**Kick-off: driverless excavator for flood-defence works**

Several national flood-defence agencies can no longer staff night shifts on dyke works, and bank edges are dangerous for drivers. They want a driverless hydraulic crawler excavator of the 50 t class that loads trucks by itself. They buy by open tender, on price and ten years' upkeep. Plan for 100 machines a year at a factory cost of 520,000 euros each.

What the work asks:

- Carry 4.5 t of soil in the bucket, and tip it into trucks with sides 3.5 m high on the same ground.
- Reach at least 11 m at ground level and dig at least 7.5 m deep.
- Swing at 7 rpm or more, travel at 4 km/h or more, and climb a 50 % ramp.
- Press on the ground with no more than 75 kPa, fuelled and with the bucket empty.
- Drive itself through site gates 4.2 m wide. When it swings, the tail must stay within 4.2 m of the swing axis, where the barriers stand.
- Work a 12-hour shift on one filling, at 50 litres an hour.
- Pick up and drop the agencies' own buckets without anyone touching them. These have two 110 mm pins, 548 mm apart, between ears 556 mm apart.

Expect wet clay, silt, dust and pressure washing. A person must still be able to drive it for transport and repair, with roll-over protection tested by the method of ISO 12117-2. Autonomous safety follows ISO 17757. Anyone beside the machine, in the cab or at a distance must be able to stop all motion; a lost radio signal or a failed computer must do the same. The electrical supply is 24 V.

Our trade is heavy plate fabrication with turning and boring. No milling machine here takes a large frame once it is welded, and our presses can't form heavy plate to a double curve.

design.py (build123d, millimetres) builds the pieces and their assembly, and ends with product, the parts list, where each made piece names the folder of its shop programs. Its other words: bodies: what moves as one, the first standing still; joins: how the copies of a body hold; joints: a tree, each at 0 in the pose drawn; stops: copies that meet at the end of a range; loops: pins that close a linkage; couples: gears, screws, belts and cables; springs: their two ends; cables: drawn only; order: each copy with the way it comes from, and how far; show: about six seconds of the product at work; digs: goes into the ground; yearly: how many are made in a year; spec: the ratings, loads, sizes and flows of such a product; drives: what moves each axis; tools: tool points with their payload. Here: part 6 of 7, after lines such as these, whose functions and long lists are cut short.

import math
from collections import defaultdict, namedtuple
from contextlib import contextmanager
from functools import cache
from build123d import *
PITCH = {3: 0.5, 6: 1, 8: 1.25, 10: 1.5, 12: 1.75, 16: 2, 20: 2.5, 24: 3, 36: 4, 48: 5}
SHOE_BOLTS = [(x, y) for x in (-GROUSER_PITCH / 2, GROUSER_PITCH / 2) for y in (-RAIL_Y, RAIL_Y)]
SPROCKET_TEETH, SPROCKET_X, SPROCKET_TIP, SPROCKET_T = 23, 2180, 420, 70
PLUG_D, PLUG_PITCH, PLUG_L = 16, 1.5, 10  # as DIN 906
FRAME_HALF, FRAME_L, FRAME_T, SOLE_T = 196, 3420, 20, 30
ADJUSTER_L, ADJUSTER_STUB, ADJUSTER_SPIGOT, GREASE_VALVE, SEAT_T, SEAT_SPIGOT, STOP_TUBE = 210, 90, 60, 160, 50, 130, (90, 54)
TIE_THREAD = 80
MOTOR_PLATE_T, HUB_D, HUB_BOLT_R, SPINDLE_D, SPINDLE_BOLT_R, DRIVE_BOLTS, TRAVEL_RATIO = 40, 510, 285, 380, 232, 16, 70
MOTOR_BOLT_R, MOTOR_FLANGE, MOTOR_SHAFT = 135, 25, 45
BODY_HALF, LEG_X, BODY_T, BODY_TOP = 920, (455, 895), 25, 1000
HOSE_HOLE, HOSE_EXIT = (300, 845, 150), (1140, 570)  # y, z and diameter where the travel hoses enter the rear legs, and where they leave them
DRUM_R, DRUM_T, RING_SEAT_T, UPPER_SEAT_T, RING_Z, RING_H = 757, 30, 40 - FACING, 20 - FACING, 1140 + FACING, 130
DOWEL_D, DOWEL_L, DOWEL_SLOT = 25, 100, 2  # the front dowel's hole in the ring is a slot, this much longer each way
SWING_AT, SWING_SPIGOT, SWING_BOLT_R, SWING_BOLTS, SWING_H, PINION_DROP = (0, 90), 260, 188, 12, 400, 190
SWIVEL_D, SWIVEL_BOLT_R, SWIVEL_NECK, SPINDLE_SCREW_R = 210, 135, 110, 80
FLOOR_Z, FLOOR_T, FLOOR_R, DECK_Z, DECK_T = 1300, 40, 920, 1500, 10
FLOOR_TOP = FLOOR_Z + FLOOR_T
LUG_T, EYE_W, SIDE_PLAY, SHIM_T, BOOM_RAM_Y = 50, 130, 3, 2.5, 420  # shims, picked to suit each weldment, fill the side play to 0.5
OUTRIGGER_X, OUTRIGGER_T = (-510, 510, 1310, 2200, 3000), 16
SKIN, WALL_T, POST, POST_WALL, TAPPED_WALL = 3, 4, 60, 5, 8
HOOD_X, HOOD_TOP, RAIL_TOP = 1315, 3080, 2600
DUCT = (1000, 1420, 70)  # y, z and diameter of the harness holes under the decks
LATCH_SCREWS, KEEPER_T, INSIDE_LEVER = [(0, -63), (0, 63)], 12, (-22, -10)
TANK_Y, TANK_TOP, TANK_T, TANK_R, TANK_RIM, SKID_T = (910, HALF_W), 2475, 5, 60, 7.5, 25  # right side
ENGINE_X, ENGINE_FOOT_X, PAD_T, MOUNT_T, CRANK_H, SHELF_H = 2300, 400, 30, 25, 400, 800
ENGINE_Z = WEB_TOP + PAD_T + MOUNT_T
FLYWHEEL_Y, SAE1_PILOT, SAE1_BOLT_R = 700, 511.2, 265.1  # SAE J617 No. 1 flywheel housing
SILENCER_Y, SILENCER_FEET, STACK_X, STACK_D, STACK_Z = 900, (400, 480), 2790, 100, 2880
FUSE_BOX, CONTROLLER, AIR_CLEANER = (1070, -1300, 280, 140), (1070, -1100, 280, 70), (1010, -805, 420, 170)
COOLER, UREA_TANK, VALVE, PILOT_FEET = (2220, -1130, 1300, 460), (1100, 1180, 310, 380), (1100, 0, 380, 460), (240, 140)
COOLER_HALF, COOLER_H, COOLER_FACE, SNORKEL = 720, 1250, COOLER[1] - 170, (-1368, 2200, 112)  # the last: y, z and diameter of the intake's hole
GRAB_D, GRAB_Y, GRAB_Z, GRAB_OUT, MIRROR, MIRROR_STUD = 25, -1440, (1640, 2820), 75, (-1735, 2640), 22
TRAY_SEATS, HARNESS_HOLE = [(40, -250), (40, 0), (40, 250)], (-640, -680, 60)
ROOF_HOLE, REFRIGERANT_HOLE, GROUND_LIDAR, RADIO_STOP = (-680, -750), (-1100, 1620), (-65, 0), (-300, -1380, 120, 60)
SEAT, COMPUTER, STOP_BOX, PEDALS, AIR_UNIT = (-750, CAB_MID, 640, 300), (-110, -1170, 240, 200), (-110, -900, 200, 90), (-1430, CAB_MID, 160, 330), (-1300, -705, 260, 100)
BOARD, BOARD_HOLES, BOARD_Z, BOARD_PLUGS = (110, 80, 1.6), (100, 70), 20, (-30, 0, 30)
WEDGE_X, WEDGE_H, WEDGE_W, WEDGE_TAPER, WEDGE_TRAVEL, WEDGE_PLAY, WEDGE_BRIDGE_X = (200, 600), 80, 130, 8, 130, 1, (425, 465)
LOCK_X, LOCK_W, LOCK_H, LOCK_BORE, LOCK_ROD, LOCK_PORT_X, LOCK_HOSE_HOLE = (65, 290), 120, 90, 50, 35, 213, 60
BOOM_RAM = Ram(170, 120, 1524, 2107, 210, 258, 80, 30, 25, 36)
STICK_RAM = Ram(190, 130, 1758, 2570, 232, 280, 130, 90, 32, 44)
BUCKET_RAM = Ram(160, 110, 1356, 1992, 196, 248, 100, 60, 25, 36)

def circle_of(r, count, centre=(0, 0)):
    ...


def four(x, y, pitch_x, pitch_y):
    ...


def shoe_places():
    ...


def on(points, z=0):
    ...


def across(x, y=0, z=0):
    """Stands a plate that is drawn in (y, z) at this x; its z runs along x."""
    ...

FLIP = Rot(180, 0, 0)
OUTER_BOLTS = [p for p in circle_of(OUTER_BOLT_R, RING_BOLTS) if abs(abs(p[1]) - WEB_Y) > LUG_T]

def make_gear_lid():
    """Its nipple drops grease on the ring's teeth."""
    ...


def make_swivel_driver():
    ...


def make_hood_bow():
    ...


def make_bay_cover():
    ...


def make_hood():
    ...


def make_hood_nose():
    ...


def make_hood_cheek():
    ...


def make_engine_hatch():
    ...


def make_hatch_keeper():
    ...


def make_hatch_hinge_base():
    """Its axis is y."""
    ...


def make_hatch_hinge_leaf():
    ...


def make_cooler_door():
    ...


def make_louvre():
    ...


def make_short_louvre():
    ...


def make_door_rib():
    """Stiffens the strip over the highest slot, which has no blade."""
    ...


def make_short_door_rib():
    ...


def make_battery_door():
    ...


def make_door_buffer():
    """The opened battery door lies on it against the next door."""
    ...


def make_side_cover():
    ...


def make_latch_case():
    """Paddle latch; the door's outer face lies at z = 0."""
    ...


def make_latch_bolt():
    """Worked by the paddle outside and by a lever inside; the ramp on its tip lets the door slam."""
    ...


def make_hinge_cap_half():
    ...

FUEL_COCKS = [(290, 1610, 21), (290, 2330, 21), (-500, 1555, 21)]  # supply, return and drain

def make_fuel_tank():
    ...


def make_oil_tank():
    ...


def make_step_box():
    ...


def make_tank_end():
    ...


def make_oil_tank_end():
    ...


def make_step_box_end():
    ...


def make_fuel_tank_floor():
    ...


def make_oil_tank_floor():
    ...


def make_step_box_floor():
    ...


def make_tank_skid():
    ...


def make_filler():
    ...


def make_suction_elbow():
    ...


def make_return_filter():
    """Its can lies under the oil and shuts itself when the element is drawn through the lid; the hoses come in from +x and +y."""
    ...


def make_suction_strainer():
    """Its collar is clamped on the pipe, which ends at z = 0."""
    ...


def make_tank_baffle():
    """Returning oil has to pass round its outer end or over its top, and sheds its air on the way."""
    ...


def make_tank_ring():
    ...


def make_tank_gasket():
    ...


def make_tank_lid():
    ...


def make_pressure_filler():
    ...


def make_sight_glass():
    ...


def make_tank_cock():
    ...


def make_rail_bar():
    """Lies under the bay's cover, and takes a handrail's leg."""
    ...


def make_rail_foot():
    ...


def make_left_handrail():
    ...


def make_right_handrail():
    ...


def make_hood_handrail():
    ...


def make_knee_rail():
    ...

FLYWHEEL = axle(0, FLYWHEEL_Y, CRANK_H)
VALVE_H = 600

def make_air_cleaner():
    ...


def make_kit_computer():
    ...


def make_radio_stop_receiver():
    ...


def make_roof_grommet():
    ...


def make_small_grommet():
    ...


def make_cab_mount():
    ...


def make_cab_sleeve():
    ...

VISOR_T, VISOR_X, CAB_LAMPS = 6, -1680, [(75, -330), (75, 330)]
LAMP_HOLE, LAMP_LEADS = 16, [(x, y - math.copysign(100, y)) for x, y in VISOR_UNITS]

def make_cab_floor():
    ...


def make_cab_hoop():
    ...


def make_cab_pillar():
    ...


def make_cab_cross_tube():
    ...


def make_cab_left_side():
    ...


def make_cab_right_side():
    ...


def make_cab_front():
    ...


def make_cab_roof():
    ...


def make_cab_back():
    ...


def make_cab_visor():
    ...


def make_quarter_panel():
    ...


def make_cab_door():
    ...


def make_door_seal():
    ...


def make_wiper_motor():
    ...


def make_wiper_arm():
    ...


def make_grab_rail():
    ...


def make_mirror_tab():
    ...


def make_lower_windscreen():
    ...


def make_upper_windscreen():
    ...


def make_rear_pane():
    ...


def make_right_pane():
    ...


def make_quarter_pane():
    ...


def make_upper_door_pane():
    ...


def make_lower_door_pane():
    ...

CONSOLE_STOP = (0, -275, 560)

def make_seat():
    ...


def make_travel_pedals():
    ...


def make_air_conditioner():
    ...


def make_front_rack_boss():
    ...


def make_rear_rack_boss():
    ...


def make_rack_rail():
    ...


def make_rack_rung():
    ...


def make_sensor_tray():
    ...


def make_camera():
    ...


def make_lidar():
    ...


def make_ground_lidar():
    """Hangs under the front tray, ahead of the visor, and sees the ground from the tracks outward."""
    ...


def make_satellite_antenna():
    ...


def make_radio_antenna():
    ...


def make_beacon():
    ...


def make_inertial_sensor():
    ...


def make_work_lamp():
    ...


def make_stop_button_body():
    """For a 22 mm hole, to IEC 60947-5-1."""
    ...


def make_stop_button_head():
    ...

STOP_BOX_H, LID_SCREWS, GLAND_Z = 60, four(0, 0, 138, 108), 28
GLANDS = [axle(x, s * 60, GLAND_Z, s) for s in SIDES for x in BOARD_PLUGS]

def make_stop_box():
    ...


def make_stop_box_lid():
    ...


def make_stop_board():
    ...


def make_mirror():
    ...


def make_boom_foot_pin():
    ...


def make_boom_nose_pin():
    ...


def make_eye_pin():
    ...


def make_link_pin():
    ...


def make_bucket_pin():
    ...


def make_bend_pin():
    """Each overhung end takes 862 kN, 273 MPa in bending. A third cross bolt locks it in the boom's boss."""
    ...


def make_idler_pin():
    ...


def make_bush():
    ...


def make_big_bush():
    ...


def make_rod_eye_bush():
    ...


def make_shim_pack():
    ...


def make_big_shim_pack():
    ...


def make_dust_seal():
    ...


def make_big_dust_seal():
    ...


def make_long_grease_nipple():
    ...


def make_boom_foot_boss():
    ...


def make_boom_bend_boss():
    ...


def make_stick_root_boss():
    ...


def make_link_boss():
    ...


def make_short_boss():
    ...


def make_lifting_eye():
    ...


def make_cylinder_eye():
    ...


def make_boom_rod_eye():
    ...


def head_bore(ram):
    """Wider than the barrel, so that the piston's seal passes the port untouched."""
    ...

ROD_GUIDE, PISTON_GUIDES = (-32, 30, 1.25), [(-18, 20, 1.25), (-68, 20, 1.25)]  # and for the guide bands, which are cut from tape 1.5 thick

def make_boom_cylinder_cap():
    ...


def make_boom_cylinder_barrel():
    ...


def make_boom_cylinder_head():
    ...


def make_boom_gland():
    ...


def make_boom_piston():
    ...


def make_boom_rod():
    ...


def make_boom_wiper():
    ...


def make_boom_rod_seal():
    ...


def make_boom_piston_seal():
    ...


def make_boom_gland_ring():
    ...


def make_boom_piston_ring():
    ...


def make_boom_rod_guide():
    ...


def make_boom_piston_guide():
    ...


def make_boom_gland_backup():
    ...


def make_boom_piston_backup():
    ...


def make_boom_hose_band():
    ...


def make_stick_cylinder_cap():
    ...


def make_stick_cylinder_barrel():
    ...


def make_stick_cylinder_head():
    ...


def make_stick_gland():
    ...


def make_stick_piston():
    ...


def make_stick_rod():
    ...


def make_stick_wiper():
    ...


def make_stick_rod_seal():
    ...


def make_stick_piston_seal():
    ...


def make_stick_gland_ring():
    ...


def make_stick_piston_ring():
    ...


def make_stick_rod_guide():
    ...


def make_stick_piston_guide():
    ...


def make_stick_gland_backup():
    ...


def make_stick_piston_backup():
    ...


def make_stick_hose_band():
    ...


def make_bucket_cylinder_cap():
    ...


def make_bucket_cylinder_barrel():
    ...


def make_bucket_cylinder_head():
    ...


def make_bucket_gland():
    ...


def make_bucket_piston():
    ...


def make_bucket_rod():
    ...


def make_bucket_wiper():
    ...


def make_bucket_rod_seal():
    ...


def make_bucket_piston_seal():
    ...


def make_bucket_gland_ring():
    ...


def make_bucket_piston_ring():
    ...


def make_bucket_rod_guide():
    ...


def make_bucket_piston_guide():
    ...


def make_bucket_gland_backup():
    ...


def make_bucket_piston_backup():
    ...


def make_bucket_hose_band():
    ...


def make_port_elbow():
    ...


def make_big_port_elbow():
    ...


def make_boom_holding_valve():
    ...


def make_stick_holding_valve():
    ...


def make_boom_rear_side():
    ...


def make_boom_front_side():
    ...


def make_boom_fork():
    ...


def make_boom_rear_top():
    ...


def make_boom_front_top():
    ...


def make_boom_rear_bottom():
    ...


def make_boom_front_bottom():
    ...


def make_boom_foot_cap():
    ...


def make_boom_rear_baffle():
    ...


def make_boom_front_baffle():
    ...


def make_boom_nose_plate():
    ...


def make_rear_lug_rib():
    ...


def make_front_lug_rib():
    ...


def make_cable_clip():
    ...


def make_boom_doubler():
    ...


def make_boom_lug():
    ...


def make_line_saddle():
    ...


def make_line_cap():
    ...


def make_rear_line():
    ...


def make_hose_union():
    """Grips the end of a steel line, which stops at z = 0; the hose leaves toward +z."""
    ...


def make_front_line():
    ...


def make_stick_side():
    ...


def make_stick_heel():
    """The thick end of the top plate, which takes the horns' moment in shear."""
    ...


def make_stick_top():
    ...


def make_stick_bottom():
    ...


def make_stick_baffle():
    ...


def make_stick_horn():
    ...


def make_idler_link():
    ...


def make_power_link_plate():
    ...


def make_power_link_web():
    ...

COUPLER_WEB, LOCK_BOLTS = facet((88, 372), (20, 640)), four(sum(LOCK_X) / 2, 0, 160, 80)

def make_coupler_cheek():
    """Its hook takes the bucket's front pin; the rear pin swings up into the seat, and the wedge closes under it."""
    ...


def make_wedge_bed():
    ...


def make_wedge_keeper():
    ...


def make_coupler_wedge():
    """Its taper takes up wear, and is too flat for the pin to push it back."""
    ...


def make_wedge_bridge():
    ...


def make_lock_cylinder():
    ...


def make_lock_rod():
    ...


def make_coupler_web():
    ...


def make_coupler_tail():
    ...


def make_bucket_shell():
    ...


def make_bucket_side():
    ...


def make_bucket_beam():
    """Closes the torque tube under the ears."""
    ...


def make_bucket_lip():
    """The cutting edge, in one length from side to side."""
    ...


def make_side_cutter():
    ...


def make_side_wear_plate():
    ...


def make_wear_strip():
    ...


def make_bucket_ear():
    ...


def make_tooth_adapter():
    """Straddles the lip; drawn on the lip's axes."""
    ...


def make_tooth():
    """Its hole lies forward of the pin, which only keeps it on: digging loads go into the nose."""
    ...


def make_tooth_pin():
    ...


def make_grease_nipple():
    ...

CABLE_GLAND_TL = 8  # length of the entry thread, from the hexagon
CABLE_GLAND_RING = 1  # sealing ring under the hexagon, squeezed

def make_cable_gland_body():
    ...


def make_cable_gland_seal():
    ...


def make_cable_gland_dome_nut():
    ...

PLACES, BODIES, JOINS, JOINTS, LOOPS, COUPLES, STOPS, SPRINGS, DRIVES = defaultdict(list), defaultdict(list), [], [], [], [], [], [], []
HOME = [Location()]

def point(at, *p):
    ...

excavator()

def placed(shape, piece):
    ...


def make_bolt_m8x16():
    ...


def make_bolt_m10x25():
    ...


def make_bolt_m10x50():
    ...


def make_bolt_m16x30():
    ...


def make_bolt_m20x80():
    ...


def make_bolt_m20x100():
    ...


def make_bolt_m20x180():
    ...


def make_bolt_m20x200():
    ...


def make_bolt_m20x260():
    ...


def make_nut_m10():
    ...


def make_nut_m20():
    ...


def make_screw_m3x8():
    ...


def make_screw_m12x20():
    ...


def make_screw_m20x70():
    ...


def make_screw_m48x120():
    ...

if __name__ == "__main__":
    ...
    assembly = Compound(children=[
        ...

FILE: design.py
        *placed(make_air_cleaner(), "Air cleaner"),  # Air cleaner
        *placed(make_fuel_tank_floor(), "Fuel tank floor"),  # Fuel tank floor
        *placed(make_tank_skid(), "Tank skid"),  # Tank skid
        *placed(make_tank_end(), "Tank end"),  # Tank end
        *placed(make_fuel_tank(), "Fuel tank"),  # Fuel tank
        *placed(make_filler(), "Filler"),  # Filler
        *placed(make_rail_foot(), "Rail foot"),  # Rail foot
        *placed(make_right_handrail(), "Right handrail"),  # Right handrail
        *placed(make_knee_rail(), "Knee rail"),  # Knee rail
        *placed(make_tank_cock(), "Tank cock"),  # Tank cock
        *placed(make_bolt_m16x30(), "Bolt M16x30"),  # Bolt M16x30
        *placed(make_oil_tank_floor(), "Oil tank floor"),  # Oil tank floor
        *placed(make_oil_tank_end(), "Oil tank end"),  # Oil tank end
        *placed(make_tank_baffle(), "Tank baffle"),  # Tank baffle
        *placed(make_oil_tank(), "Oil tank"),  # Oil tank
        *placed(make_suction_elbow(), "Suction elbow"),  # Suction elbow
        *placed(make_return_filter(), "Return filter"),  # Return filter
        *placed(make_sight_glass(), "Sight glass"),  # Sight glass
        *placed(make_tank_ring(), "Tank ring"),  # Tank ring
        *placed(make_suction_strainer(), "Suction strainer"),  # Suction strainer
        *placed(make_tank_gasket(), "Tank gasket"),  # Tank gasket
        *placed(make_tank_lid(), "Tank lid"),  # Tank lid
        *placed(make_pressure_filler(), "Pressure filler"),  # Pressure filler
        *placed(make_bolt_m10x25(), "Bolt M10x25"),  # Bolt M10x25
        *placed(make_step_box_floor(), "Step box floor"),  # Step box floor
        *placed(make_step_box_end(), "Step box end"),  # Step box end
        *placed(make_step_box(), "Step box"),  # Step box
        *placed(make_stop_button_body(), "Stop button body"),  # Stop button body
        *placed(make_stop_button_head(), "Stop button head"),  # Stop button head
        *placed(make_gear_lid(), "Gear lid"),  # Gear lid
        *placed(make_grease_nipple(), "Grease nipple"),  # Grease nipple
        *placed(make_swivel_driver(), "Swivel driver"),  # Swivel driver
        *placed(make_boom_rear_top(), "Boom rear top"),  # Boom rear top
        *placed(make_boom_front_top(), "Boom front top"),  # Boom front top
        *placed(make_boom_rear_side(), "Boom rear side"),  # Boom rear side
        *placed(make_boom_front_side(), "Boom front side"),  # Boom front side
        *placed(make_boom_fork(), "Boom fork"),  # Boom fork
        *placed(make_boom_doubler(), "Boom doubler"),  # Boom doubler
        *placed(make_boom_rear_baffle(), "Boom rear baffle"),  # Boom rear baffle
        *placed(make_boom_front_baffle(), "Boom front baffle"),  # Boom front baffle
        *placed(make_boom_nose_plate(), "Boom nose plate"),  # Boom nose plate
        *placed(make_rear_lug_rib(), "Rear lug rib"),  # Rear lug rib
        *placed(make_front_lug_rib(), "Front lug rib"),  # Front lug rib
        *placed(make_boom_foot_boss(), "Boom foot boss"),  # Boom foot boss
        *placed(make_boom_bend_boss(), "Boom bend boss"),  # Boom bend boss
        *placed(make_boom_foot_cap(), "Boom foot cap"),  # Boom foot cap
        *placed(make_boom_rear_bottom(), "Boom rear bottom"),  # Boom rear bottom
        *placed(make_boom_front_bottom(), "Boom front bottom"),  # Boom front bottom
        *placed(make_boom_lug(), "Boom lug"),  # Boom lug
        *placed(make_line_saddle(), "Line saddle"),  # Line saddle
        *placed(make_cable_clip(), "Cable clip"),  # Cable clip
        *placed(make_big_bush(), "Big bush"),  # Big bush
        *placed(make_big_dust_seal(), "Big dust seal"),  # Big dust seal
        *placed(make_big_shim_pack(), "Big shim pack"),  # Big shim pack
        *placed(make_long_grease_nipple(), "Long grease nipple"),  # Long grease nipple
        *placed(make_rear_line(), "Rear line"),  # Rear line
        *placed(make_front_line(), "Front line"),  # Front line
        *placed(make_line_cap(), "Line cap"),  # Line cap
        *placed(make_bolt_m10x50(), "Bolt M10x50"),  # Bolt M10x50
        *placed(make_hose_union(), "Hose union"),  # Hose union
        *placed(make_work_lamp(), "Work lamp"),  # Work lamp
        *placed(make_inertial_sensor(), "Inertial sensor"),  # Inertial sensor
        *placed(make_boom_foot_pin(), "Boom foot pin"),  # Boom foot pin
        *placed(make_bolt_m20x200(), "Bolt M20x200"),  # Bolt M20x200
        *placed(make_nut_m20(), "Nut M20"),  # Nut M20
        *placed(make_boom_cylinder_barrel(), "Boom cylinder barrel"),  # Boom cylinder barrel
        *placed(make_boom_cylinder_head(), "Boom cylinder head"),  # Boom cylinder head
        *placed(make_boom_cylinder_cap(), "Boom cylinder cap"),  # Boom cylinder cap
        *placed(make_cylinder_eye(), "Cylinder eye"),  # Cylinder eye
        *placed(make_boom_holding_valve(), "Boom holding valve"),  # Boom holding valve
        *placed(make_port_elbow(), "Port elbow"),  # Port elbow
        *placed(make_boom_rod(), "Boom rod"),  # Boom rod
        *placed(make_boom_rod_eye(), "Boom rod eye"),  # Boom rod eye
        *placed(make_boom_gland(), "Boom gland"),  # Boom gland
        *placed(make_boom_wiper(), "Boom wiper"),  # Boom wiper
        *placed(make_boom_rod_seal(), "Boom rod seal"),  # Boom rod seal
        *placed(make_boom_rod_guide(), "Boom rod guide"),  # Boom rod guide
        *placed(make_boom_gland_ring(), "Boom gland ring"),  # Boom gland ring
        *placed(make_boom_gland_backup(), "Boom gland backup"),  # Boom gland backup
        *placed(make_boom_piston(), "Boom piston"),  # Boom piston
        *placed(make_boom_piston_ring(), "Boom piston ring"),  # Boom piston ring
        *placed(make_boom_piston_backup(), "Boom piston backup"),  # Boom piston backup
        *placed(make_screw_m48x120(), "Screw M48x120"),  # Screw M48x120
        *placed(make_boom_piston_seal(), "Boom piston seal"),  # Boom piston seal
        *placed(make_boom_piston_guide(), "Boom piston guide"),  # Boom piston guide
        *placed(make_rod_eye_bush(), "Rod eye bush"),  # Rod eye bush
        *placed(make_screw_m20x70(), "Screw M20x70"),  # Screw M20x70
        *placed(make_bush(), "Bush"),  # Bush
        *placed(make_dust_seal(), "Dust seal"),  # Dust seal
        *placed(make_shim_pack(), "Shim pack"),  # Shim pack
        *placed(make_boom_hose_band(), "Boom hose band"),  # Boom hose band
        *placed(make_eye_pin(), "Eye pin"),  # Eye pin
        *placed(make_bolt_m20x180(), "Bolt M20x180"),  # Bolt M20x180
        *placed(make_bend_pin(), "Bend pin"),  # Bend pin
        *placed(make_bolt_m20x260(), "Bolt M20x260"),  # Bolt M20x260
        *placed(make_stick_bottom(), "Stick bottom"),  # Stick bottom
        *placed(make_stick_side(), "Stick side"),  # Stick side
        *placed(make_stick_baffle(), "Stick baffle"),  # Stick baffle
        *placed(make_stick_root_boss(), "Stick root boss"),  # Stick root boss
        *placed(make_link_boss(), "Link boss"),  # Link boss
        *placed(make_stick_top(), "Stick top"),  # Stick top
        *placed(make_stick_heel(), "Stick heel"),  # Stick heel
        *placed(make_stick_horn(), "Stick horn"),  # Stick horn
        *placed(make_boom_nose_pin(), "Boom nose pin"),  # Boom nose pin
        *placed(make_stick_cylinder_barrel(), "Stick cylinder barrel"),  # Stick cylinder barrel
        *placed(make_stick_cylinder_head(), "Stick cylinder head"),  # Stick cylinder head
        *placed(make_stick_cylinder_cap(), "Stick cylinder cap"),  # Stick cylinder cap
        *placed(make_big_port_elbow(), "Big port elbow"),  # Big port elbow
        *placed(make_stick_holding_valve(), "Stick holding valve"),  # Stick holding valve
        *placed(make_stick_rod(), "Stick rod"),  # Stick rod
        *placed(make_stick_gland(), "Stick gland"),  # Stick gland
        *placed(make_stick_wiper(), "Stick wiper"),  # Stick wiper
        *placed(make_stick_rod_seal(), "Stick rod seal"),  # Stick rod seal
        *placed(make_stick_rod_guide(), "Stick rod guide"),  # Stick rod guide
        *placed(make_stick_gland_ring(), "Stick gland ring"),  # Stick gland ring
        *placed(make_stick_gland_backup(), "Stick gland backup"),  # Stick gland backup
        *placed(make_stick_piston(), "Stick piston"),  # Stick piston
        *placed(make_stick_piston_ring(), "Stick piston ring"),  # Stick piston ring
        *placed(make_stick_piston_backup(), "Stick piston backup"),  # Stick piston backup
        *placed(make_stick_piston_seal(), "Stick piston seal"),  # Stick piston seal
        *placed(make_stick_piston_guide(), "Stick piston guide"),  # Stick piston guide
        *placed(make_stick_hose_band(), "Stick hose band"),  # Stick hose band
        *placed(make_coupler_web(), "Coupler web"),  # Coupler web
        *placed(make_coupler_cheek(), "Coupler cheek"),  # Coupler cheek
        *placed(make_coupler_tail(), "Coupler tail"),  # Coupler tail
        *placed(make_lifting_eye(), "Lifting eye"),  # Lifting eye
        *placed(make_wedge_bed(), "Wedge bed"),  # Wedge bed
        *placed(make_wedge_keeper(), "Wedge keeper"),  # Wedge keeper
        *placed(make_lock_cylinder(), "Lock cylinder"),  # Lock cylinder
        *placed(make_lock_rod(), "Lock rod"),  # Lock rod
        *placed(make_bolt_m20x80(), "Bolt M20x80"),  # Bolt M20x80
        *placed(make_wedge_bridge(), "Wedge bridge"),  # Wedge bridge
        *placed(make_coupler_wedge(), "Coupler wedge"),  # Coupler wedge
        *placed(make_link_pin(), "Link pin"),  # Link pin
        *placed(make_power_link_web(), "Power link web"),  # Power link web
        *placed(make_power_link_plate(), "Power link plate"),  # Power link plate
        *placed(make_short_boss(), "Short boss"),  # Short boss
        *placed(make_bucket_cylinder_barrel(), "Bucket cylinder barrel"),  # Bucket cylinder barrel
        *placed(make_bucket_cylinder_head(), "Bucket cylinder head"),  # Bucket cylinder head
        *placed(make_bucket_cylinder_cap(), "Bucket cylinder cap"),  # Bucket cylinder cap
        *placed(make_bucket_rod(), "Bucket rod"),  # Bucket rod
        *placed(make_bucket_gland(), "Bucket gland"),  # Bucket gland
        *placed(make_bucket_wiper(), "Bucket wiper"),  # Bucket wiper
        *placed(make_bucket_rod_seal(), "Bucket rod seal"),  # Bucket rod seal
        *placed(make_bucket_rod_guide(), "Bucket rod guide"),  # Bucket rod guide
        *placed(make_bucket_gland_ring(), "Bucket gland ring"),  # Bucket gland ring
        *placed(make_bucket_gland_backup(), "Bucket gland backup"),  # Bucket gland backup
        *placed(make_bucket_piston(), "Bucket piston"),  # Bucket piston
        *placed(make_bucket_piston_ring(), "Bucket piston ring"),  # Bucket piston ring
        *placed(make_bucket_piston_backup(), "Bucket piston backup"),  # Bucket piston backup
        *placed(make_bucket_piston_seal(), "Bucket piston seal"),  # Bucket piston seal
        *placed(make_bucket_piston_guide(), "Bucket piston guide"),  # Bucket piston guide
        *placed(make_bucket_hose_band(), "Bucket hose band"),  # Bucket hose band
        *placed(make_idler_link(), "Idler link"),  # Idler link
        *placed(make_idler_pin(), "Idler pin"),  # Idler pin
        *placed(make_bucket_shell(), "Bucket shell"),  # Bucket shell
        *placed(make_bucket_beam(), "Bucket beam"),  # Bucket beam
        *placed(make_bucket_lip(), "Bucket lip"),  # Bucket lip
        *placed(make_bucket_side(), "Bucket side"),  # Bucket side
        *placed(make_side_cutter(), "Side cutter"),  # Side cutter
        *placed(make_side_wear_plate(), "Side wear plate"),  # Side wear plate
        *placed(make_wear_strip(), "Wear strip"),  # Wear strip
        *placed(make_bucket_ear(), "Bucket ear"),  # Bucket ear
        *placed(make_tooth_adapter(), "Tooth adapter"),  # Tooth adapter
        *placed(make_tooth(), "Tooth"),  # Tooth
        *placed(make_tooth_pin(), "Tooth pin"),  # Tooth pin
        *placed(make_bucket_pin(), "Bucket pin"),  # Bucket pin
        *placed(make_bay_cover(), "Bay cover"),  # Bay cover
        *placed(make_rail_bar(), "Rail bar"),  # Rail bar
        *placed(make_left_handrail(), "Left handrail"),  # Left handrail
        *placed(make_bolt_m8x16(), "Bolt M8x16"),  # Bolt M8x16
        *placed(make_side_cover(), "Side cover"),  # Side cover
        *placed(make_battery_door(), "Battery door"),  # Battery door
        *placed(make_hinge_cap_half(), "Hinge cap half"),  # Hinge cap half
        *placed(make_door_buffer(), "Door buffer"),  # Door buffer
        *placed(make_latch_case(), "Latch case"),  # Latch case
        *placed(make_latch_bolt(), "Latch bolt"),  # Latch bolt
        *placed(make_cooler_door(), "Cooler door"),  # Cooler door
        *placed(make_short_louvre(), "Short louvre"),  # Short louvre
        *placed(make_louvre(), "Louvre"),  # Louvre
        *placed(make_door_rib(), "Door rib"),  # Door rib
        *placed(make_hood(), "Hood"),  # Hood
        *placed(make_hood_bow(), "Hood bow"),  # Hood bow
        *placed(make_hood_nose(), "Hood nose"),  # Hood nose
        *placed(make_hood_cheek(), "Hood cheek"),  # Hood cheek
        *placed(make_hood_handrail(), "Hood handrail"),  # Hood handrail
        *placed(make_hatch_keeper(), "Hatch keeper"),  # Hatch keeper
        *placed(make_engine_hatch(), "Engine hatch"),  # Engine hatch
        *placed(make_short_door_rib(), "Short door rib"),  # Short door rib
        *placed(make_hatch_hinge_base(), "Hatch hinge base"),  # Hatch hinge base
        *placed(make_hatch_hinge_leaf(), "Hatch hinge leaf"),  # Hatch hinge leaf
        *placed(make_cab_mount(), "Cab mount"),  # Cab mount
        *placed(make_cab_sleeve(), "Cab sleeve"),  # Cab sleeve
        *placed(make_cab_floor(), "Cab floor"),  # Cab floor
        *placed(make_cab_pillar(), "Cab pillar"),  # Cab pillar
        *placed(make_cab_hoop(), "Cab hoop"),  # Cab hoop
        *placed(make_cab_cross_tube(), "Cab cross tube"),  # Cab cross tube
        *placed(make_cab_left_side(), "Cab left side"),  # Cab left side
        *placed(make_cab_right_side(), "Cab right side"),  # Cab right side
        *placed(make_cab_front(), "Cab front"),  # Cab front
        *placed(make_cab_back(), "Cab back"),  # Cab back
        *placed(make_cab_roof(), "Cab roof"),  # Cab roof
        *placed(make_cab_visor(), "Cab visor"),  # Cab visor
        *placed(make_quarter_panel(), "Quarter panel"),  # Quarter panel
        *placed(make_front_rack_boss(), "Front rack boss"),  # Front rack boss
        *placed(make_rear_rack_boss(), "Rear rack boss"),  # Rear rack boss
        *placed(make_grab_rail(), "Grab rail"),  # Grab rail
        *placed(make_mirror_tab(), "Mirror tab"),  # Mirror tab
        *placed(make_roof_grommet(), "Roof grommet"),  # Roof grommet
        *placed(make_small_grommet(), "Small grommet"),  # Small grommet
        *placed(make_stop_box(), "Stop box"),  # Stop box
        *placed(make_cable_gland_body(), "Cable gland body"),  # Cable gland body
        *placed(make_cable_gland_seal(), "Cable gland seal"),  # Cable gland seal
        *placed(make_cable_gland_dome_nut(), "Cable gland dome nut"),  # Cable gland dome nut
        *placed(make_stop_board(), "Stop board"),  # Stop board
        *placed(make_screw_m3x8(), "Screw M3x8"),  # Screw M3x8
        *placed(make_stop_box_lid(), "Stop box lid"),  # Stop box lid
        *placed(make_radio_stop_receiver(), "Radio stop receiver"),  # Radio stop receiver
        *placed(make_kit_computer(), "Kit computer"),  # Kit computer
        *placed(make_seat(), "Seat"),  # Seat
        *placed(make_air_conditioner(), "Air conditioner"),  # Air conditioner
        *placed(make_travel_pedals(), "Travel pedals"),  # Travel pedals
        *placed(make_lower_windscreen(), "Lower windscreen"),  # Lower windscreen
        *placed(make_upper_windscreen(), "Upper windscreen"),  # Upper windscreen
        *placed(make_rear_pane(), "Rear pane"),  # Rear pane
        *placed(make_right_pane(), "Right pane"),  # Right pane
        *placed(make_quarter_pane(), "Quarter pane"),  # Quarter pane
        *placed(make_mirror(), "Mirror"),  # Mirror
        *placed(make_nut_m10(), "Nut M10"),  # Nut M10
        *placed(make_wiper_motor(), "Wiper motor"),  # Wiper motor
        *placed(make_wiper_arm(), "Wiper arm"),  # Wiper arm
        *placed(make_bolt_m20x100(), "Bolt M20x100"),  # Bolt M20x100
        *placed(make_cab_door(), "Cab door"),  # Cab door
        *placed(make_upper_door_pane(), "Upper door pane"),  # Upper door pane
        *placed(make_lower_door_pane(), "Lower door pane"),  # Lower door pane
        *placed(make_door_seal(), "Door seal"),  # Door seal
        *placed(make_rack_rail(), "Rack rail"),  # Rack rail
        *placed(make_rack_rung(), "Rack rung"),  # Rack rung
        *placed(make_sensor_tray(), "Sensor tray"),  # Sensor tray
        *placed(make_camera(), "Camera"),  # Camera
        *placed(make_lidar(), "Lidar"),  # Lidar
        *placed(make_radio_antenna(), "Radio antenna"),  # Radio antenna
        *placed(make_beacon(), "Beacon"),  # Beacon
        *placed(make_satellite_antenna(), "Satellite antenna"),  # Satellite antenna
        *placed(make_ground_lidar(), "Ground lidar"),  # Ground lidar
        *placed(make_screw_m12x20(), "Screw M12x20"),  # Screw M12x20
    ])

# ======================================================================== The product
S355, S235, C45, CASE, ALLOY, WEAR = "structural steel S355", "mild steel S235", "steel C45", "case-hardening steel 16MnCr5", "alloy steel 42CrMo4", "wear steel 450 HB"
YELLOW, OCHRE, BLACK, GREY, TRACK_GREY = "#e3a512 paint", "#a97b18 paint", "#23211e paint", "#55575a paint", "#5b5140 paint"
KINDS, RAMS = ("Boom", "Stick", "Bucket"), (BOOM_RAM, STICK_RAM, BUCKET_RAM)


def made(material, finish, *names):
    return {name: {"folder": name.lower().replace(" ", "_"), "material": material, "finish": finish} for name in names}


def bought(what, kg, finish, material="steel", *threads):
    return {"bought": what, "material": material, "finish": finish, "grams": round(kg * 1000), **({"threads": sum(threads, [])} if threads else {})}


def thread(d, length, places, male=False, pitch=None):
    """Threads that run down the z of each place."""
    return [{"male": male, "d": d, "pitch": pitch or PITCH[d], "from": point(at), "to": point(at, 0, 0, -length)} for at in places]


def fastener(name):
    """From M16 up they are class 10.9, tightened to torque. Each screw in a tapped hole goes in with thread-locker."""
    kind, size = name.split(" M")
    if kind == "Nut":
        return {"bought": f"ISO7040 M{size}"}
    d, length = map(int, size.split("x"))
    standard, largest, word = ("ISO4017", 24, "hexagon bolt") if kind == "Bolt" else ("ISO4762", 20, "socket cap screw")
    if d <= largest:
        return {"bought": f"{standard} M{size}"}
    return {"bought": f"{word} M{d} x {length}, class 10.9", "material": "steel", "finish": "blackened steel", "threads": thread(d, length, HOME, True)}


TRAVEL_REDUCER, SWING_REDUCER = "planetary track reducer 70:1, 80 kN m, with main bearings and face seal", "planetary swing reducer 19.636:1, 11.2 kN m"
TRAVEL_MOTOR, SWING_MOTOR = "two-speed piston travel motor 200/160 cm3, 350 bar, with counterbalance valve and spring brake", "piston swing motor 145 cm3, 260 bar, with relief valves and spring brake"
SLEW_BEARING, SWIVEL = "crossed roller slewing bearing 1800 x 140, 120 internal teeth of module 12", "hydraulic rotary union, 6 ways, 350 bar, with absolute encoder 24 V"
HINGE, LATCH, STOP_BUTTON = "weld-on bullet hinge 20 x 120 with door tab, greased", "paddle slam latch with spring bolt and inside release", "emergency stop button M22, 40 mm head, latching, 2 NC"
GLAND, ADJUSTER = "cable gland M16 x 1.5, cable 4.5 to 10 mm, nylon, IP68", "grease track adjuster, 100 bore, 85 stroke, with fill and check valve"
LOCK = "quick-coupler block cylinder 50/35 x 145, 380 bar, with pilot check valve and closing spring"
HATCH_HINGE, WIPER = "weld-on counterbalanced torque hinge, 80 N m", "wiper gear motor 24 V 40 W with worm, arm and blade"
MOTOR_SEAT = circle_of(MOTOR_BOLT_R, 4)

PIECES = {
    **made(S355, BLACK, "Carbody roof", "Carbody belly", "Leg wall", "Rear leg wall", "Tail leg wall", "Hose guard", "Carbody side", "Bearing drum", "Ring seat", "Upper ring seat", "Gear lid", "Track frame", "Frame sole", "Carrier pad", "Frame end",
           "Motor plate", "Motor doubler", "Motor guard", "Motor lid", "Swivel lid", "Track step", "Yoke beam", "Recoil stop", "Mount washer", "Engine sleeve", "Cab sleeve",
           "Left handrail", "Right handrail", "Hood handrail", "Grab rail", "Rail foot", "Idler horn", "Horn rib", "Horn bridge", "Guide bar", "Track guard", "Spring abutment", "Axle collar",
           "Idler guide", "Idler disc", "Idler hub", "Idler slide", "Idler yoke", "Spring seat", "Pinion washer", "Swivel driver", "Frame floor", "Cylinder eye", "Boom rod eye", "Cab floor", "Cab mount pad", "Cab hoop", "Cab pillar", "Cab cross tube",
           *[f"{kind} cylinder {part}" for kind in KINDS for part in ("cap", "barrel", "head")]),
    **made(WEAR, BLACK, "Idler rim"),
    **made(C45, BLACK, "Track roller", "Carrier roller"),
    **made(ALLOY, BLACK, "Sprocket"),
    **made(ALLOY, TRACK_GREY, "Track shoe"),
    **made(ALLOY, "steel", "Roller axle"),
    **made(ALLOY, "chrome", "Boom foot pin", "Boom nose pin", "Eye pin", "Link pin", "Bucket pin", "Bend pin", "Idler pin"),  # bar bought quenched and tempered
    **made(CASE, "steel", "Bush", "Big bush", "Rod eye bush", "Swing pinion"),
    **made("phosphor bronze", "bronze", "Roller bush"),
    **made(C45, "chrome", *[f"{kind} rod" for kind in KINDS]),
    **made("ductile iron", "blackened steel", *[f"{kind} {part}" for kind in KINDS for part in ("gland", "piston")]),
    **made(S355, YELLOW, "Frame web", "Frame lug", "Tail plate", "Engine pad", "Flywheel pad", "Pad gusset", "Outrigger", "Left deck", "Right deck", "Deck nose", "Deck beam", "Tank skid", "Pin collar",
           "Big pin collar", "Boom foot boss", "Boom bend boss", "Stick root boss", "Link boss", "Short boss", "Lifting eye", "Boom rear side", "Boom front side", "Boom fork",
           "Boom rear top", "Boom front top", "Boom rear bottom", "Boom front bottom", "Boom foot cap", "Boom rear baffle", "Boom front baffle", "Boom nose plate",
           "Boom doubler", "Boom lug", "Line saddle", "Line cap", "Stick side", "Stick top", "Stick bottom", "Stick baffle", "Stick horn", "Idler link",
           "Power link plate", "Power link web", "Coupler cheek", "Coupler web", "Coupler tail", "Wedge bed", "Wedge keeper", "Wedge bridge", "Rear line", "Front line", "Rear lug rib", "Front lug rib", "Stick heel", "Rail bar"),
    **made(S355, OCHRE, "Bucket shell", "Bucket side", "Bucket beam", "Bucket ear"),
    **made(WEAR, OCHRE, "Tooth adapter", "Coupler wedge"),
    **made(WEAR, TRACK_GREY, "Bucket lip", "Side cutter", "Side wear plate", "Wear strip"),
    **made(ALLOY, OCHRE, "Tooth"),
    **made("cast steel", YELLOW, "Counterweight"),
    **made(S235, YELLOW, "Bulkhead", "Front bulkhead", "Cover lug", "Tank ring", "Tank lid", "Bay front", "Bay side", "Bay cover", "Hood", "Hood nose", "Hood cheek", "Engine hatch", "Cooler door", "Battery door", "Side cover",
           "Fuel tank", "Oil tank", "Step box", "Tank end", "Oil tank end", "Step box end", "Fuel tank floor", "Oil tank floor", "Step box floor", "Door rib", "Quarter panel", "Hood bow", "Cover rail"),
    **made(S235, BLACK, "Hood post", "Tapped post", "Front post", "Hood rail", "Louvre", "Short louvre", "Latch keeper", "Hatch keeper", "Short door rib", "Cooler baffle",
           "Knee rail", "Cab left side", "Cab right side", "Cab front", "Cab roof", "Cab back", "Cab visor", "Cab door",
           "Suction elbow", "Mirror tab", "Front rack boss", "Rear rack boss"),
    **made(S235, "steel", "Tank baffle"),
    **made(S235, GREY, "Rack rail", "Rack rung", "Sensor tray", "Stop box lid"),
    **made("stainless steel 304", "stainless steel", "Exhaust stack"),
    **made("FR4", "green plastic", "Stop board"),
    **{name: fastener(name) for name in PLACES if name.startswith(("Bolt M", "Screw M", "Nut M"))},
    "Track chain": bought("sealed and greased track chain, 52 pitches of 215.9", 1250, BLACK, "steel", thread(24, 40, [at * p for at in shoe_places() for p in on(SHOE_BOLTS)])),
    "Track adjuster": bought(ADJUSTER, 28, BLACK, "steel", thread(48, TIE_THREAD, [Pos(0, 0, ADJUSTER_L + ADJUSTER_STUB)])),
    "Adjuster ram": bought(ADJUSTER, 9, "chrome"),
    **made("spring steel", BLACK, "Recoil spring", "Inner recoil spring"),
    "Travel spindle": bought(TRAVEL_REDUCER, 230, BLACK, "steel", thread(24, 50, [p * FLIP for p in on(circle_of(SPINDLE_BOLT_R, DRIVE_BOLTS), MOTOR_PLATE_T - FRAME_HALF)]),
                             thread(16, 35, [p * FLIP for p in on(MOTOR_SEAT, -FRAME_HALF)])),
    "Travel hub": bought(TRAVEL_REDUCER, 260, BLACK, "steel", thread(24, 50, on(circle_of(HUB_BOLT_R, DRIVE_BOLTS), -SPROCKET_T / 2))),
    "Travel sun": bought(TRAVEL_REDUCER, 14, "steel"),
    "Travel motor": bought(TRAVEL_MOTOR, 60, GREY),
    "Travel rotor": bought(TRAVEL_MOTOR, 16, "steel"),
    "Swing reducer": bought(SWING_REDUCER, 105, GREY, "steel", thread(16, 35, on(MOTOR_SEAT, SWING_H))),
    "Swing shaft": bought(SWING_REDUCER, 59, "steel", "steel", thread(24, 50, [Pos(0, 0, -PINION_DROP) * FLIP])),
    "Swing sun": bought(SWING_REDUCER, 6, "steel"),
    "Swing motor": bought(SWING_MOTOR, 50, GREY),
    "Swing rotor": bought(SWING_MOTOR, 15, "steel"),
    "Slew inner ring": bought(SLEW_BEARING, 430, BLACK),
    "Slew rollers": bought(SLEW_BEARING, 28, "steel"),
    "Slew outer ring": bought(SLEW_BEARING, 390, BLACK, "steel", thread(24, 80, on(OUTER_BOLTS, FLOOR_Z - UPPER_SEAT_T - RING_Z))),
    "Dowel": {"bought": f"ISO2338 {DOWEL_D}x{DOWEL_L}"},
    "Swivel body": bought(SWIVEL, 45, GREY),
    "Swivel spindle": bought(SWIVEL, 60, "steel", "steel", thread(16, 35, on(circle_of(SPINDLE_SCREW_R, 2), FLOOR_TOP - BODY_TOP))),
    "Engine": bought("diesel engine, 12.5 l inline six, 320 kW, with 24 V starter, 115 A alternator and refrigerant compressor", 1250, YELLOW, "cast iron",
                     thread(10, 25, [FLYWHEEL * p for p in on(circle_of(SAE1_BOLT_R, 12))]), thread(10, 20, on(four(0, SILENCER_Y, *SILENCER_FEET), SHELF_H))),
    "Main pump": bought("tandem variable piston pump, 2 x 389 l/min, 380 bar, with power control, two gear pumps and SAE 1 coupling", 260, GREY, "cast iron"),
    "Silencer": bought("exhaust silencer with particulate filter and catalyst", 130, "stainless steel", "stainless steel 304"),
    "Cooler pack": bought("cooler pack: radiator, oil and charge-air coolers and condenser, with four guarded hydraulic fans", 320, BLACK, "aluminium"),
    "Main valve": bought("main control valve, ten spools, 380 bar, with main and port relief and load-holding valves", 330, GREY, "cast iron", thread(10, 20, on(four(0, 0, *PILOT_FEET), VALVE_H))),
    "Pilot manifold": bought("pilot manifold with 24 V solenoids and accumulator", 22, "aluminium", "aluminium"),
    "Air cleaner": bought("two-stage air cleaner on its stand", 22, "black plastic", "PP"),
    "Urea tank": bought("urea tank 80 l", 14, "white plastic", "HDPE"),
    "Battery": bought("lead-acid battery 12 V 190 Ah", 52, "black plastic", "PP"),
    "Fuse box": bought("fuse box 24 V with 250 A isolator, 150 A alternator fuse and circuit fuses of 5 to 30 A", 5, "black plastic", "PA6"),
    "Machine controller": bought("machine controller 24 V with valve drivers, inertial sensor and CAN", 5, "aluminium", "aluminium"),
    "Kit computer": bought("sealed vehicle computer 24 V 300 W with isolated supply", 7, "aluminium", "aluminium"),
    "Stop box": bought("die-cast flanged enclosure 150 x 120 x 60", 1.1, "aluminium", "aluminium", thread(3, 9, on(four(0, 0, *BOARD_HOLES), BOARD_Z) + on(LID_SCREWS, STOP_BOX_H)),
                       thread(16, CABLE_GLAND_TL, GLANDS, pitch=1.5)),
    "Cable gland body": bought(GLAND, 0.003, "grey plastic", "PA6", thread(16, CABLE_GLAND_TL, [Pos(0, 0, CABLE_GLAND_RING)], True, 1.5)),
    "Cable gland seal": bought(GLAND, 0.001, "black rubber", "rubber NBR"),
    "Cable gland dome nut": bought(GLAND, 0.002, "grey plastic", "PA6"),
    "Stop button body": bought(STOP_BUTTON, 0.04, "yellow plastic", "PA6", thread(22, 12, HOME, True, 1.5)),
    "Stop button head": bought(STOP_BUTTON, 0.015, "red plastic", "PA6"),
    "Seat": bought("suspension seat with joystick consoles, start key, manual/automatic key and lockout lever", 85, "black plastic", "steel", thread(22, 12, [Pos(*CONSOLE_STOP)], pitch=1.5)),
    "Travel pedals": bought("electric travel pedal unit with levers", 12, BLACK),
    "Air conditioner": bought("cab air conditioner console with display", 24, "grey plastic", "ABS"),
    "Engine mount": bought("half of a centre-bolt rubber mount 110 x 28", 0.35, "black rubber", "rubber NR"),
    "Cab mount": bought("half of a centre-bolt rubber mount 90 x 28", 0.2, "black rubber", "rubber NR"),
    "Filler": bought("weld-on filler neck with vented cap", 1.5, BLACK, S235),
    "Hinge pin half": bought(HINGE, 0.18, YELLOW, S235),
    "Hinge cap half": bought(HINGE, 0.1, YELLOW, S235),
    "Hatch hinge base": bought(HATCH_HINGE, 1.3, YELLOW, S235),
    "Hatch hinge leaf": bought(HATCH_HINGE, 1.9, YELLOW, S235),
    "Latch case": bought(LATCH, 0.6, BLACK, "zinc", thread(6, 9, on(LATCH_SCREWS, -SKIN))),
    "Latch bolt": bought(LATCH, 0.25, BLACK),
    "Mirror": bought("rear-view mirror with M10 stud", 0.9, "black plastic", "ASA", thread(10, MIRROR_STUD, HOME, True)),
    "Camera": bought("sealed camera, 120 degree lens, 3 W", 0.3, BLACK, "aluminium"),
    "Rear camera": bought("sealed rear camera pod, 6 W", 1.4, GREY, "aluminium"),
    "Lidar": bought("lidar, 128 lines, 24 V 20 W", 1, BLACK, "aluminium"),
    "Ground lidar": bought("dome lidar, 180 degree field, 24 V 20 W", 0.5, BLACK, "aluminium"),
    "Radio stop receiver": bought("safety radio-stop receiver 24 V 3 W, two contacts, PL d, with two hand-held stop buttons", 0.8, "yellow plastic", "PA6"),
    "Wiper motor": bought(WIPER, 1.6, BLACK, "aluminium"),
    "Wiper arm": bought(WIPER, 0.5, BLACK),
    "Door seal": {"bought": "self-adhesive edge seal 8 x 10", "material": "rubber EPDM", "finish": "black rubber"},
    "Satellite antenna": bought("GNSS antenna, flange mount", 0.4, "white plastic", "ASA"),
    "Radio antenna": bought("cellular and radio-stop antenna, flange mount", 0.15, "black plastic", "ASA"),
    "Beacon": bought("LED beacon with sounder 24 V 10 W", 0.3, "orange plastic", "PC"),
    "Work lamp": bought("LED work lamp 24 V 25 W", 0.7, BLACK, "aluminium"),
    "Inertial sensor": bought("inertial angle sensor 24 V 1 W, CAN", 0.35, BLACK, "aluminium"),
    "Tail reflector": bought("red reflector, screw mount", 0.4, "red plastic", "acrylic"),
    "Grease nipple": bought("grease nipple M10x1, DIN 71412 A, straight", 0.006, "zinc steel", "zinc steel", thread(10, 5.5, HOME, True, 1)),
    "Long grease nipple": bought("grease nipple on a 70 mm extension, M10x1", 0.07, "zinc steel", "steel", thread(10, 10, HOME, True, 1)),
    "Thread cap": bought("screw-in blanking cap M48", 0.02, "yellow plastic", "HDPE", thread(48, 20, HOME, True)),
    "Oil plug": bought("socket plug M16 x 1.5, coated with sealant", 0.012, "blackened steel", "steel", thread(PLUG_D, PLUG_L, HOME, True, PLUG_PITCH)),
    "Roller seal": bought("half of a metal floating face seal 88 x 110, lapped, with its NBR toric", 0.15, "blackened steel", "cast iron"),
    "Port elbow": bought("weld-on elbow, SAE code 62, 1 in, with O-ring, split flange and screws", 2.2, BLACK, S355),
    "Big port elbow": bought("weld-on elbow, SAE code 62, 1 1/4 in, with O-ring, split flange and screws", 2.7, BLACK, S355),
    "Boom holding valve": bought("weld-on pilot-opened load-holding valve, ISO 8643, 420 bar, SAE code 62, 1 in", 3.5, BLACK, S355),
    "Stick holding valve": bought("weld-on pilot-opened load-holding valve, ISO 8643, 420 bar, SAE code 62, 1 1/4 in", 4.2, BLACK, S355),
    "Lock cylinder": bought(LOCK, 15, BLACK, "steel", thread(20, 35, [p * FLIP for p in on(LOCK_BOLTS)])),
    "Lock rod": bought(LOCK, 1.5, "chrome", "steel", thread(20, 35, [across(WEDGE_BRIDGE_X[0], 0, LOCK_H / 2)])),
    "Hose union": bought("swaged hose union for 42 mm tube", 0.5, "zinc steel"),
    "Door buffer": bought("push-in rubber buffer 50 x 14", 0.03, "black rubber", "rubber EPDM"),
    "Cable clip": bought("weld-on clip for two 10 mm cables or hoses", 0.035, YELLOW, S235),
    "Tank cock": bought("weld-on boss with shut-off cock and hose tail", 0.4, "zinc steel", S235),
    "Return filter": bought("weld-in self-sealing return filter, 1600 l/min, with bypass, and a check valve of 5 bar in its second inlet", 32, BLACK, S235),
    "Suction strainer": bought("suction strainer, 800 l/min, with clamp collar for a 140 pipe", 2.5, "stainless steel", "stainless steel 304"),
    "Pressure filler": bought("weld-on filler neck with 3 micron breather that keeps 0.5 bar", 1.7, BLACK, S235),
    "Sight glass": bought("weld-on oil sight glass", 0.2, "zinc steel", S235),
    "Tank gasket": bought("flat gasket 360 x 280 x 3, 8 holes", 0.15, "black rubber", "rubber NBR"),
    **{f"{kind} hose band": {**bought(f"worm-drive band clip 19 x 0.75, for a {ram.tube} barrel and a hose", 0.1, BLACK, "stainless steel 304"), "flexible": True}
       for kind, ram in zip(KINDS, RAMS)},
    **{name: {"bought": f"push-in grommet for a {hole} hole in a wall of {wall}", "material": "rubber EPDM", "finish": "black rubber"}
       for name, hole, wall in (("Grommet", HARNESS_HOLE[2], DECK_T), ("Sheet grommet", HARNESS_HOLE[2], WALL_T), ("Roof grommet", HARNESS_HOLE[2], SKIN),
                                ("Small grommet", LAMP_HOLE, VISOR_T), ("Duct grommet", DUCT[2], OUTRIGGER_T), ("Web grommet", DUCT[2], LUG_T), ("Hose grommet", HOSE_HOLE[2], BODY_T))},
    "Dust seal": bought("steel-cased pin dust seal 110 x 130 x 10", 0.1, "black rubber", "rubber NBR"),
    "Big dust seal": bought("steel-cased pin dust seal 130 x 155 x 10", 0.15, "black rubber", "rubber NBR"),
    "Shim pack": bought("pack of hardened pin shims 110 x 180, of 0.5 and 1 mm", 0.3, "steel"),
    "Big shim pack": bought("pack of hardened pin shims 130 x 200, of 0.5 and 1 mm", 0.35, "steel"),
    "Tooth pin": bought("heavy spring pin 20 x 140", 0.22, "blackened steel", "spring steel"),
    **{name: {"bought": f"toughened safety glass 6 mm, {name.lower()}", "material": "glass", "finish": "clear"}
       for name in ("Lower windscreen", "Upper windscreen", "Rear pane", "Right pane", "Quarter pane", "Upper door pane", "Lower door pane")},

    **{f"{kind} {part}": {"bought": what, "material": material, "finish": finish, **({"flexible": True} if part.endswith(("backup", "guide")) else {})}
       for kind, ram in zip(KINDS, RAMS) for part, what, material, finish in (
        ("wiper", f"polyurethane rod wiper {ram.rod}", "TPU", "black rubber"),
        ("rod seal", f"polyurethane rod seal {ram.rod}, 95 Shore A, with acetal anti-extrusion ring, 500 bar", "TPU", "blue plastic"),
        ("piston seal", f"polyurethane piston seal {ram.bore}, energised, with two acetal anti-extrusion rings, 500 bar", "TPU", "blue plastic"),
        ("gland ring", f"O-ring of 5 mm cord, 90 Shore A, for bore {head_bore(ram)}", "rubber NBR", "black rubber"),
        ("piston ring", f"O-ring of 5 mm cord, 90 Shore A, for rod {ram.rod}", "rubber NBR", "black rubber"),
        ("gland backup", f"spiral back-up ring for bore {head_bore(ram)}", "PTFE", "white plastic"),
        ("piston backup", f"spiral back-up ring for rod {ram.rod}", "PTFE", "white plastic"),
        ("rod guide", f"guide tape {ROD_GUIDE[1]} x 1.5, cut for rod {ram.rod}", "phenolic laminate", "brown plastic"),
        ("piston guide", f"guide tape {PISTON_GUIDES[0][1]} x 1.5, cut for bore {ram.bore}", "phenolic laminate", "brown plastic"))},
}

# ======================================================================== Hoses and cables
CABLES, HOSE_D, BIG_HOSE_D, COCK_Y, FOOT_LOOP_R = [], BOOM_RAM.hose, STICK_RAM.hose, TANK_Y[0] - 70, 210


def lay(d, *stations, finish="black rubber", bend=4):
    """Lays a hose or cable through corners, rounded to so many diameters. A name among them is the body that carries the corners after it, a number their rounding."""
    body, corners = "house", []
    for station in stations:
        if isinstance(station, str):
            body = station
        elif isinstance(station, int):
            bend = station
        else:
            corners.append((body, Vector(station), bend * d))
    legs = [b[1] - a[1] for a, b in zip(corners, corners[1:])]
    wanted = [0, *[r * math.tan(math.radians(a.get_angle(b) / 2)) for a, b, (*_, r) in zip(legs, legs[1:], corners[1:])], 0]
    room = [min(1, leg.length / (a + b + 1e-6)) for leg, a, b in zip(legs, wanted, wanted[1:])]
    leads = [0, *[lead * min(pair) for lead, *pair in zip(wanted[1:], room, room[1:])], 0]
    through = []
    for k, leg in enumerate(legs):
        way = leg.normalized()
        for (carrier, corner, _), lead in ((corners[k], leads[k]), (corners[k + 1], -leads[k + 1])):
            if not through or (corner + way * lead - Vector(through[-1][1])).length > 0.5:
                through.append([carrier, [round(v, 2) for v in corner + way * lead], [round(v, 4) for v in way]])
    CABLES.append({"d": d, "finish": finish, "through": through})


def via(at, *points):
    return [point(at, *p) for p in points]


def engine_hoses():
    x, z = ENGINE_X, ENGINE_Z
    turbo, cooler_y, cooler_top = (x - 350, z + 880), COOLER[1] + 60, DECK_Z + COOLER_H
    lay(110, *via(Pos(*AIR_CLEANER[:2], DECK_Z + 700), (240, 0, 0), (390, 0, 0)), (turbo[0], -680, turbo[1]), (turbo[0], -160, turbo[1]))  # intake air
    inlet = AIR_CLEANER[0] - 10
    lay(110, (inlet, AIR_CLEANER[1] - 175, SNORKEL[1]), (inlet, *SNORKEL[:2]), (HOOD_X + 40, *SNORKEL[:2]))  # drawn from the cold side of the cooler
    for pipe_x, y, start in ((turbo[0], -40, turbo[1] + 115), (x + 230, -200, turbo[1] + 60)):  # charge air, out and back
        lay(60, (pipe_x, y, start), (pipe_x, y, 2975), (pipe_x, -1180, 2975), (pipe_x, -1180, cooler_top), finish="aluminium")
    lay(100, (turbo[0], 220, turbo[1]), (turbo[0], 420, turbo[1]), (turbo[0], 712, turbo[1] + 82), finish="stainless steel")  # exhaust
    for y, start, end in ((-580, z + 870, 2690), (-540, z + 120, 1590)):  # coolant
        lay(56, (x, y, start), (x, -700, start), (COOLER[0], -930, end), (COOLER[0], cooler_y, end))
    for (port_x, port_z, _), lane, filter_y, rise in zip(FUEL_COCKS, (590, 565), (140, 10), (620, 560)):  # fuel, out and back
        low = DECK_Z + 12
        drop = [(port_x - 30, 740, port_z), (port_x - 30, 740, 1700), (port_x - 30, lane, low)] if port_z > 2000 else [(port_x, 720, port_z), (port_x, lane, low)]
        lay(16, (port_x, COCK_Y, port_z), (port_x, COCK_Y - 20, port_z), *drop, (2900, lane, low), (2900, lane, z + rise), (2900, filter_y, z + rise), (x + 330, filter_y, z + rise))
    lay(10, (UREA_TANK[0], UREA_TANK[1] - 220, 2150), (UREA_TANK[0], 800, 2150), (1720, 800, 2150), (1720, SILENCER_Y, 2670), (x - 480, SILENCER_Y, 2670))
    compressor, condenser, (hole_x, hole_z) = Pos(x - 285, -640, z + 270), Pos(x - 420, cooler_y, DECK_Z + 45), REFRIGERANT_HOLE
    lay(16, *via(compressor, (20, 0, 0), (20, -150, 0)), *via(condenser, (155, 280, 0), (155, 0, 0)))
    ends_ = ([(1870, -600, z + 270), point(compressor, -65, 40, 0)], via(condenser, (-150, 300, 0), (-150, 0, 0)),  # refrigerant, from the cab and to it
             [(1850, -400, z + 500), (x - 230, -400, z + 500)], [(1900, -380, z + 340), (x - 230, -380, z + 340)])  # the cab's heater
    for (dy, dz), end in zip(((-9, 9), (-9, -9), (9, 9), (9, -9)), ends_):
        lay(16, (AIR_UNIT[0] + 110, AIR_UNIT[1] + dy, hole_z + dz), *via(Pos(-dy, dy, hole_z + dz), (hole_x, AIR_UNIT[1], 0), (hole_x, -510, 0), (-850, -550, 0), (1560, -550, 0)), *end)
